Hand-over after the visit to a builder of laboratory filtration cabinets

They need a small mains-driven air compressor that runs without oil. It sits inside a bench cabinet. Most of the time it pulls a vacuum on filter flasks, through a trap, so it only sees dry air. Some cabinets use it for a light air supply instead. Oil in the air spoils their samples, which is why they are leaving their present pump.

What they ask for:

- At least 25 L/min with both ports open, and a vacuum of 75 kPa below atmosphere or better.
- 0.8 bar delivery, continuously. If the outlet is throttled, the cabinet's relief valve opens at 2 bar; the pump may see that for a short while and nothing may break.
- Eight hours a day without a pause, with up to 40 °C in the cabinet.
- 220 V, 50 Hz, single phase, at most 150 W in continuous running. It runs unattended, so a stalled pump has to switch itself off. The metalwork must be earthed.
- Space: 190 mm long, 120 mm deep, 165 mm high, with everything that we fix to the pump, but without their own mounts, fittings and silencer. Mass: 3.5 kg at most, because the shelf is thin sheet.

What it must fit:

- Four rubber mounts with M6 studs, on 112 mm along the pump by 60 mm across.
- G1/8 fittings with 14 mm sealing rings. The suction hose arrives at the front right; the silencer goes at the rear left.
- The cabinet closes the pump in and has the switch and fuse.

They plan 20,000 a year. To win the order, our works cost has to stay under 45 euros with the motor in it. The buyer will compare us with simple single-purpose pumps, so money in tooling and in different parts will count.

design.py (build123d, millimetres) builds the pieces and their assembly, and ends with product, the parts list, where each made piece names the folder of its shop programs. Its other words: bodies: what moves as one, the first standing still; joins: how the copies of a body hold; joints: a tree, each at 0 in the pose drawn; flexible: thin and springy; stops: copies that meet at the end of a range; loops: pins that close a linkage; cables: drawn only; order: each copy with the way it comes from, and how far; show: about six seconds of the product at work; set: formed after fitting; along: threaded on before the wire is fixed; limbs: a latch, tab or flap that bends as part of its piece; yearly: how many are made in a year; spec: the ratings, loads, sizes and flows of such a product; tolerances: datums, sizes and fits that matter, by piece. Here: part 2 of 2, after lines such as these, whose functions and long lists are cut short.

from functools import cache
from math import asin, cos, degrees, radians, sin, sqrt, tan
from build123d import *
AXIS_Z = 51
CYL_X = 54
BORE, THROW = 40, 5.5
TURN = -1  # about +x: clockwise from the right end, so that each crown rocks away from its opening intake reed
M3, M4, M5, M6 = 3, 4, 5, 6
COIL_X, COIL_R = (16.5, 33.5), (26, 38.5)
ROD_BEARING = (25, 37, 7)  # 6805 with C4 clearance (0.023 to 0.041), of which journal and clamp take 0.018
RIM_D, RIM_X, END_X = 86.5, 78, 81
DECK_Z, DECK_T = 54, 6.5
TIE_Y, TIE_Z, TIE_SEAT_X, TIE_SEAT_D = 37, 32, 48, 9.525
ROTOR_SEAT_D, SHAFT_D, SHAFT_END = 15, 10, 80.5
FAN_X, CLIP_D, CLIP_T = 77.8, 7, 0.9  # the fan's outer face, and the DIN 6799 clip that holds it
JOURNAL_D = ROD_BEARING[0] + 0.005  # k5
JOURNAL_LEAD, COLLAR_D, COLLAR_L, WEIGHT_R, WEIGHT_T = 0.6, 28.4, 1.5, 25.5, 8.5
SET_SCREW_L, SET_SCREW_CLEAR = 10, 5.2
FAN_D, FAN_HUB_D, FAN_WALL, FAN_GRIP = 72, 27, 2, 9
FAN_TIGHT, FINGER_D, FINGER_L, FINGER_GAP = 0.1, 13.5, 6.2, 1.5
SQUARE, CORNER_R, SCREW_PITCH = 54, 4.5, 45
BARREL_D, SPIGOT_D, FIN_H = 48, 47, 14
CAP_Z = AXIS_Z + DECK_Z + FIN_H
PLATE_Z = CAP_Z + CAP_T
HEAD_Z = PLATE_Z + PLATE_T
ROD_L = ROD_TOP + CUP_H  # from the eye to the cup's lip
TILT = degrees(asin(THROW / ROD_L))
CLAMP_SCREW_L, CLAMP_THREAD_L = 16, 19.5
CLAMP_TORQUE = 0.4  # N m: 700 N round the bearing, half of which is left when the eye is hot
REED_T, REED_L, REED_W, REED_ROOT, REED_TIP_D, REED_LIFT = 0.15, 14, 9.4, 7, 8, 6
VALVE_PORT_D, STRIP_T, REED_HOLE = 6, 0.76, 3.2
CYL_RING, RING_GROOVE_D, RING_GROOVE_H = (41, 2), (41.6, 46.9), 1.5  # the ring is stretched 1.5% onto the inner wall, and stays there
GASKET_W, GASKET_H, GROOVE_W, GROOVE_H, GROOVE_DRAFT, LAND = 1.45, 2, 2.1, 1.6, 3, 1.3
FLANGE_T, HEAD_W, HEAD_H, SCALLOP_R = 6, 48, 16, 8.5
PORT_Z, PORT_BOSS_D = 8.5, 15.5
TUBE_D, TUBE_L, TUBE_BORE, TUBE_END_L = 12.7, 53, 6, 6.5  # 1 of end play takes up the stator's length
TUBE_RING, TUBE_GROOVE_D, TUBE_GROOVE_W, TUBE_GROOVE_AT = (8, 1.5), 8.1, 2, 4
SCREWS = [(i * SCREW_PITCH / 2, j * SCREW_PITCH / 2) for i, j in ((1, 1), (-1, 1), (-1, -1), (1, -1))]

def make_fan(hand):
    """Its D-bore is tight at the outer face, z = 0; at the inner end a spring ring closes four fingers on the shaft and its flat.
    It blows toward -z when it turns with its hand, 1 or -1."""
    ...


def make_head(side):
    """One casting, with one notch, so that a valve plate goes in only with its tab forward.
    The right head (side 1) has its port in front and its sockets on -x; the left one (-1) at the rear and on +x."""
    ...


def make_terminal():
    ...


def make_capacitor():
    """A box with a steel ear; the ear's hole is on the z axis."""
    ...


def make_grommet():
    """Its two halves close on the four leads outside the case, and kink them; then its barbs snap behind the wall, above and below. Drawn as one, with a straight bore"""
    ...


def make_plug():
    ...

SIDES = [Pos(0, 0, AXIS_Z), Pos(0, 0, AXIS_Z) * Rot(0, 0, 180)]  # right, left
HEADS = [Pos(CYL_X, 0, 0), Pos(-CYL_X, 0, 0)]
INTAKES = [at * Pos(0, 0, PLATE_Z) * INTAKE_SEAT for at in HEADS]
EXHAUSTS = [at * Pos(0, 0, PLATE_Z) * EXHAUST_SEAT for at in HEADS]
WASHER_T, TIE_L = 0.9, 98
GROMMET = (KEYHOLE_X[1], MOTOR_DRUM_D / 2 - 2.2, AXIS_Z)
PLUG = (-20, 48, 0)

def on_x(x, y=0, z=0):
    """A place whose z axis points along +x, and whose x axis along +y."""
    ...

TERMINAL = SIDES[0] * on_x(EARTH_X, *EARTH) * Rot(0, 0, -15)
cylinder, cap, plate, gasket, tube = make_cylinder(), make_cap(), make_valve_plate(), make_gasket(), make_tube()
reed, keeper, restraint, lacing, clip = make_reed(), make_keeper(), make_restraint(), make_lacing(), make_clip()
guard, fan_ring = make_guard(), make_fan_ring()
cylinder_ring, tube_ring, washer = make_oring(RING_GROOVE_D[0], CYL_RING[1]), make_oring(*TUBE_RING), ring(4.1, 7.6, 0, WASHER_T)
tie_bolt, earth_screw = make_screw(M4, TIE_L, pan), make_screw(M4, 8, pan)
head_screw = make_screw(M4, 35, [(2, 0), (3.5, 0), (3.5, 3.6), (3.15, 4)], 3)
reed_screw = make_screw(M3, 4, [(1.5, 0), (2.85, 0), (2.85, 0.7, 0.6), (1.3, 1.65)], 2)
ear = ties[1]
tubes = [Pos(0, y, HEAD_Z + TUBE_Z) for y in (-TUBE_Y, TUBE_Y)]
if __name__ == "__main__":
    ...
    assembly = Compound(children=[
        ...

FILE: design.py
        SIDES[1] * on_x(FAN_X) * make_fan(-TURN),  # Left fan-1
        *[side * on_x(FAN_X - FAN_GRIP + 0.5) * fan_ring for side in SIDES],  # Fan ring
        *[side * on_x(FAN_X) * clip for side in SIDES],  # Fan clip
        *[side * on_x(END_X) * guard for side in SIDES],  # Fan guard
        *[at * Pos(0, 0, AXIS_Z + DECK_Z) * cylinder for at in HEADS],  # Cylinder

        *[at * Pos(0, 0, CAP_Z) * cap for at in HEADS],  # Cylinder cap
        *[at * Pos(0, 0, PLATE_Z + RING_GROOVE_H - 0.8) * cylinder_ring for at in HEADS],  # Cylinder O-ring
        *[at * Pos(0, 0, PLATE_Z) * plate for at in HEADS],  # Valve plate
        *[at * reed for at in INTAKES + EXHAUSTS],  # Reed
        *[at * Pos(0, 0, REED_T) * keeper for at in INTAKES],  # Keeper
        *[at * Pos(0, 0, REED_T) * restraint for at in EXHAUSTS],  # Restraint
        *[at * Pos(0, 0, REED_T + STRIP_T) * reed_screw for at in INTAKES + EXHAUSTS],  # Reed screw
        *[at * Pos(0, 0, HEAD_Z + (GROOVE_H - GASKET_H) / 2) * gasket for at in HEADS],  # Head gasket
        Pos(CYL_X, 0, HEAD_Z) * make_head(1),  # Head-1
        Pos(-CYL_X, 0, HEAD_Z) * make_head(-1),  # Left head-1
        *[at * tube for at in tubes],  # Transfer tube
        *[at * on_x(end * (TUBE_L / 2 + TUBE_GROOVE_AT)) * tube_ring for at in tubes for end in (1, -1)],  # Tube O-ring
        *[at * Pos(x, y, HEAD_Z + FLANGE_T) * head_screw for at in HEADS for x, y in SCREWS],  # Head screw
        TERMINAL * make_terminal(),  # Earth terminal-1
        TERMINAL * Pos(0, 0, 0.8) * washer,  # Spring washer-5
        TERMINAL * Pos(0, 0, 0.8 + WASHER_T) * earth_screw,  # Earth screw-1
        ear * make_capacitor(),  # Capacitor-1
        Pos(GROMMET) * Rot(-90, 0, 0) * make_grommet(),  # Grommet-1
        Pos(PLUG) * make_plug(),  # Plug-1
    ])


def copies(name, *numbers):
    return [f"{name}-{n}" for n in numbers]


def put(names, way=(0, 0, 1), travel=40):
    return {"put": names if isinstance(names, list) else [names], "from": way, "travel": travel}


def piston(n):
    return [f"{name}-{n}" for name in ("Piston rod", "Clamp screw", "Rod bearing outer", "Cup", "Retainer", "Retainer screw")]


def piston_steps(n, s):
    """Rod, bearing and eccentric slide in between the cheeks; the cup enters the cylinder from above, heel first.
    The set screw comes last, through the drum's side, when the cup has centred the rod."""
    out, up, across = (s, 0, 0), Vector(0, 0, 1).rotate(Axis.X, s * TILT), Vector(0, s, 0).rotate(Axis.X, s * TILT)
    return [{"group": f"piston {n}", "steps": [{"put": [f"Piston rod-{n}"]}, put([f"Rod bearing inner-{n}", f"Rod bearing outer-{n}"], out),
                                               put(f"Clamp screw-{n}", across, 20), put(f"Eccentric-{n}", out)]},
            put(f"@piston {n}", out, 60), put(f"Cylinder-{n}"), put(f"Cup-{n}"),
            {"put": [f"Retainer-{n}"], "path": [up * 2.5, (0, 0, 30)]}, put(f"Retainer screw-{n}", up), put(f"Set screw-{n}", (0, -s, 0), 50)]


def valve_steps(n):
    down = (0, 0, -1)
    return [{"group": f"valves {n}", "steps": [{"put": [f"Valve plate-{n}"]}, put(f"Reed-{n}", down), put(f"Keeper-{n}", down), put(f"Reed screw-{n}", down),
                                               put(f"Reed-{n + 2}"), put(f"Restraint-{n}"), put(f"Reed screw-{n + 2}"), put(f"Cylinder O-ring-{n}", down)]},
            put(f"@valves {n}")]


def fan_steps(n, name, s):
    out = (s, 0, 0)
    return [{"group": f"fan {n}", "steps": [{"put": [name]}, put(f"Fan ring-{n}", (-s, 0, 0), 10)]}, put(f"@fan {n}", out, 20),
            {"put": [f"Fan clip-{n}"], "path": [(0, s * 12, 0), (s * 20, 0, 0)]}, put(f"Fan guard-{n}", out, 20)]


def lead(colour, *points):
    return {"d": 1.8, "finish": f"{colour} plastic", "through": [["frame", *point] for point in points]}


def from_coil(colour, offset, *rest):
    """A lead from the winding, out through the grommet."""
    x, y, z = GROMMET[0] + offset[0], GROMMET[1], GROMMET[2] + offset[1]
    return lead(colour, ((COIL_X[1] - 0.3, COIL_R[1] - 4 - offset[0], z), (1, 1, 0)), ((x, y + 4, z), (0, 1, 0)), *rest)


RIGHT, LEFT = (1, 0, 0), (-1, 0, 0)
CAST = {"material": "aluminium A380", "finish": "cast aluminium"}
STATOR = "wound stator 90 x 30, 4-pole, 220 V 50 Hz 130 W, clockwise from the lead end, with thermal protector"
REEDS = ["right intake", "left intake", "right exhaust", "left exhaust"]
PLUG_IN = [((PLUG[0] + 10, PLUG[1] + y, 3), LEFT) for y in (-4.2, 0, 4.2)]
FANS = ["Right fan-1", "Left fan-1"]

product = {
    "name": "Twin-head oil-free piston pump",
    "yearly": 20000,
    "pieces": {
        "Crankcase": {"folder": "crankcase", **CAST},
        "Shaft": {"folder": "shaft", "material": "steel C45", "finish": "steel"},  # oiled
        "Eccentric": {"folder": "eccentric", "material": "sintered steel", "finish": "blackened steel"},
        "Piston rod": {"folder": "piston_rod", **CAST},
        "Cup": {"folder": "cup", "material": "PTFE", "finish": "dark grey plastic", "flexible": True, "set": True},
        "Retainer": {"folder": "retainer", **CAST},
        "Right fan": {"folder": "right_fan", "material": "PA6-GF30", "finish": "black plastic"},
        "Left fan": {"folder": "left_fan", "material": "PA6-GF30", "finish": "white plastic"},
        "Fan guard": {"folder": "fan_guard", "material": "PA6", "finish": "white plastic"},  # the drums' side holes stay open: the cabinet guards those
        "Cylinder": {"folder": "cylinder", "material": "aluminium 6063-T6", "finish": "black anodised"},  # honed, hard anodised, and the bore polished to Ra 0.3
        "Cylinder cap": {"folder": "cylinder_cap", **CAST},
        "Valve plate": {"folder": "valve_plate", **CAST},
        "Reed": {"folder": "reed", "material": "stainless spring steel 301", "finish": "stainless steel", "flexible": True},
        "Keeper": {"folder": "keeper", "material": "stainless steel 304", "finish": "stainless steel"},
        "Restraint": {"folder": "restraint", "material": "stainless steel 304", "finish": "stainless steel"},
        "Head gasket": {"folder": "head_gasket", "material": "silicone", "finish": "red rubber"},
        "Head": {"folder": "head", **CAST},
        "Left head": {"folder": "left_head", **CAST},
        "Transfer tube": {"folder": "transfer_tube", "material": "aluminium 6061-T6", "finish": "polished aluminium"},
        "Stator": {"bought": STATOR, "material": "electrical steel M400-50A", "finish": "black paint", "grams": 715},
        "Winding": {"bought": STATOR, "material": "copper", "finish": "#8a3418 paint", "grams": 450},  # both windings as one body
        "Lacing": {"bought": STATOR, "material": "polyester cord", "finish": "white plastic", "grams": 1},
        "Rotor": {"bought": "die-cast cage rotor 47.4 x 30, bore 15", "material": "electrical steel M400-50A", "finish": "steel", "grams": 340},
        # The bearings are sealed and greased for life; balls and seals are left out
        "Main bearing inner": {"bought": "BEARING 6001"},
        "Main bearing outer": {"bought": "BEARING 6001"},
        "Rod bearing inner": {"bought": "BEARING 6805", "clearance": "C4"},
        "Rod bearing outer": {"bought": "BEARING 6805", "clearance": "C4"},
        "Shim": {"bought": "shim ring DIN 988 20 x 28 x 1", "material": "steel", "finish": "steel"},
        "Wave washer": {"bought": "wave spring washer for a 28 mm bearing, 2.5 free", "material": "spring steel", "finish": "blackened steel"},  # drawn flat, as fitted
        "Spring washer": {"bought": "spring washer DIN 127 M4", "material": "spring steel", "finish": "zinc steel"},  # drawn flat and closed
        "Tie bolt": {"bought": f"motor through-bolt M4 x {TIE_L}, cross pan head", "material": "steel", "finish": "zinc steel",
                     "threads": [{"male": True, "d": M4, "pitch": 0.7, "from": (0, 0, 36 - TIE_L), "to": (0, 0, -TIE_L)}]},
        "Head screw": {"bought": "ISO4762 M4x35 with thread lock", "finish": "zinc steel"},
        "Fan clip": {"bought": "DIN6799 7"},
        "Fan ring": {"bought": f"compression ring clip for a {FINGER_D} mm hub, 12.6 free", "material": "spring steel", "finish": "blackened steel"},
        "Set screw": {"bought": f"ISO4026 M5x{SET_SCREW_L} with thread lock"},
        "Clamp screw": {"bought": f"ISO4762 M3x{CLAMP_SCREW_L} with thread lock, tightened to {CLAMP_TORQUE} N m"},
        "Retainer screw": {"bought": "ISO10642 M4x12 with thread lock", "finish": "stainless steel"},
        "Reed screw": {"bought": "ISO7380 M3x4 with thread lock", "finish": "stainless steel"},  # the lock also seals their through holes
        "Earth screw": {"bought": "ISO7045 M4x8"},
        "Cylinder O-ring": {"bought": f"ORING {CYL_RING[0]}x{CYL_RING[1]}", "material": "silicone", "finish": "red rubber"},
        "Tube O-ring": {"bought": "ORING 8x1.5", "material": "rubber FKM"},
        "Earth terminal": {"bought": "crimp ring terminal M4", "material": "copper", "finish": "tin"},
        "Capacitor": {"bought": "motor run capacitor CBB61 4 uF 450 V with steel ear", "material": "PP", "finish": "black plastic", "grams": 25},
        "Grommet": {"bought": "two-part strain-relief grommet for a 13.5 mm hole", "material": "PA6", "finish": "black plastic"},
        "Plug": {"bought": "3-pole mains plug housing, 4.2 pitch, 250 V", "material": "PA6", "finish": "white plastic", "grams": 3},  # switch and fuse are the cabinet's
    },
    "bodies": {
        "frame": ["Crankcase-1"],
        "crank": ["Shaft-1", "Rotor-1", *FANS, *[c for name in ("Main bearing inner", "Eccentric", "Set screw", "Rod bearing inner", "Fan clip", "Fan ring") for c in copies(name, 1, 2)]],
        "right piston": piston(1),
        "left piston": piston(2),
    },
    "joins": [["Grommet-1", "Crankcase-1", "snap"], ["Rotor-1", "Shaft-1", "press"], *[join for n, fan in enumerate(FANS, 1) for join in (
        [f"Main bearing inner-{n}", "Shaft-1", "press"], [f"Rod bearing inner-{n}", f"Eccentric-{n}", "press"],
        [f"Rod bearing outer-{n}", f"Piston rod-{n}", "clamp"], [f"Fan guard-{n}", f"Crankcase-{n}", "snap"],
        [fan, "Shaft-1", "press"], [f"Fan ring-{n}", fan, "clamp"])]],
    "joints": [
        {"name": "shaft", "type": "hinge", "on": "frame", "moves": "crank", "at": (0, 0, AXIS_Z), "axis": (TURN, 0, 0)},
        *[{"name": f"{side} rod", "type": "hinge", "on": "crank", "moves": f"{side} piston", "at": (s * CYL_X, s * THROW, AXIS_Z), "axis": RIGHT} for side, s in (("right", 1), ("left", -1))],
    ],
    "loops": [{"between": ["frame", f"{side} piston"], "type": "slot", "along": (0, 0, 1), "axis": RIGHT, "at": (s * CYL_X, 0, AXIS_Z + sqrt(ROD_L**2 - THROW**2))}
              for side, s in (("right", 1), ("left", -1))],
    "limbs": [{"name": name, "of": f"Reed-{n}", "box": [(REED_ROOT / 2, -REED_TIP_D, -1), (REED_L + REED_TIP_D, REED_TIP_D, 1)], "range": [0, REED_LIFT],
               "at": (at * Pos(REED_ROOT / 2, 0, REED_T)).position, "axis": -Plane(at).y_dir} for n, (name, at) in enumerate(zip(REEDS, INTAKES + EXHAUSTS), 1)],
    "stops": [{"joint": REEDS[n + 1], "at": REED_LIFT, "between": [f"Reed-{n + 2}", f"Restraint-{n}"]} for n in (1, 2)],

    "cables": [  # live, neutral, the capacitor's two and earth (green and yellow)
        from_coil("brown", (-0.9, 0.9), ((5, 54, 40), (-1, 0, -1)), PLUG_IN[2]),
        from_coil("blue", (-0.9, -0.9), ((5, 52, 36), (-1, 0, -1)), PLUG_IN[0]),
        from_coil("red", (0.9, -0.9), ((33, 55, 43), (0, 0, -1)), ((30, 52, AXIS_Z - TIE_Z + 14), (0, 0, -1))),
        from_coil("black", (0.9, 0.9), ((40, 54, 43), (0, 0, -1)), ((42, 52, AXIS_Z - TIE_Z + 14), (0, 0, -1))),
        lead("green", ((TERMINAL * Pos(12, 0, 1.75)).position, Plane(TERMINAL).x_dir), ((68, 44, 78), (-1, 0.6, -0.6)), ((30, 59, 58), (-1, 0, -0.5)), ((2, 57, 36), (-1, 0, -1)), PLUG_IN[1]),
    ],
    "order": [
        {"put": ["Crankcase-1"]}, put("Shim-1", LEFT), put(["Stator-1", "Winding-1", "Lacing-1", "Lacing-2"], LEFT, 60), put("Grommet-1", (0, 1, 0)),
        {"group": "rotor", "steps": [{"put": ["Shaft-1"]}, put("Rotor-1", RIGHT, 100), put(["Main bearing inner-1", "Main bearing outer-1"], RIGHT, 50),
                                     put(["Main bearing inner-2", "Main bearing outer-2"], LEFT, 50)]},
        put("@rotor", LEFT, 120), {"group": "left case", "steps": [{"put": ["Crankcase-2"]}, put("Wave washer-1", RIGHT)]}, put("@left case", LEFT, 80), put("Capacitor-1", (0, 1, 0)),
        # The tie bolts are tightened with both feet on a flat plate, which sets the crankcases in line
        put(copies("Spring washer", 1, 2), RIGHT), put(copies("Tie bolt", 1, 2), RIGHT, 140), put(copies("Spring washer", 3, 4), LEFT), put(copies("Tie bolt", 3, 4), LEFT, 140),
        *piston_steps(1, 1), *piston_steps(2, -1),
        put(copies("Cylinder cap", 1, 2)), *valve_steps(1), *valve_steps(2),
        {"group": "heads", "steps": [
            {"put": ["Head-1"]}, put("Head gasket-1", (0, 0, -1)),
            *[step for n in (1, 2) for step in ({"group": f"tube {n}", "steps": [{"put": [f"Transfer tube-{n}"]}, put(f"Tube O-ring-{2 * n - 1}", RIGHT, 10), put(f"Tube O-ring-{2 * n}", LEFT, 10)]},
                                                put(f"@tube {n}", LEFT, 20))],
            put("Left head-1", LEFT, 20), put("Head gasket-2", (0, 0, -1))]},
        put("@heads"), put(copies("Head screw", *range(1, 9)), travel=50), *fan_steps(1, FANS[0], 1), *fan_steps(2, FANS[1], -1),
        put("Earth terminal-1", RIGHT), put("Spring washer-5", RIGHT), put("Earth screw-1", RIGHT), put("Plug-1", (0, 1, 0)),
    ],
    "show": [
        {"move": {"shaft": 30, "right intake": REED_LIFT, "left exhaust": REED_LIFT}, "seconds": 0.3, "steady": True},
        {"move": {"shaft": 90, "right intake": 0, "left exhaust": 0}, "seconds": 0.6, "steady": True},
        {"move": {"shaft": 115, "left intake": REED_LIFT}, "seconds": 0.25, "steady": True},
        {"move": {"shaft": 190, "right exhaust": REED_LIFT}, "seconds": 0.65, "steady": True},
        {"move": {"shaft": 270, "left intake": 0, "right exhaust": 0}, "seconds": 0.7, "steady": True},
        {"move": {"shaft": 1800}, "seconds": 3.5, "steady": True},
    ],
    "tolerances": {"Cylinder": {"features": [{"at": (BORE / 2, 0, FIN_H / 2), "size": "H9", "ra": 0.3}]},
                   "Eccentric": {"datums": [(-WEIGHT_R / 2, 0, ROD_BEARING[2] + COLLAR_L + WEIGHT_T), (0, SHAFT_D / 2, ROD_BEARING[2] / 2)],
                                 "features": [{"at": (THROW + JOURNAL_D / 2, 0, ROD_BEARING[2] / 2), "size": "js5"}]}},
    "spec": {
        "size": [172, 105, 146.5], "grams": 3000, "volts": 220, "watts": 130, "rpm": 1400,
        "mates": [["Head-1", "G1/8"], ["Left head-1", "G1/8"], ["Crankcase-1", "M6"], ["Crankcase-2", "M6"]],
        # The motor carries 1 bar for good; the pieces bear 2 bar, which a throttled outlet brings for a short while
        "loads": [{"in": "Cylinder-1", "bar": 2}, {"in": "Head-1", "bar": 2}, {"joint": "shaft", "newton_metres": 1.4}],
        "flows": [{"of": "air", "bar": 1, "bore": 5, "in": (CYL_X, 3 - SQUARE / 2, HEAD_Z + PORT_Z), "out": (-CYL_X, SQUARE / 2 - 3, HEAD_Z + PORT_Z),
                   "open": dict.fromkeys(REEDS, REED_LIFT), "shut": dict.fromkeys(REEDS, 0)}],
    },
}
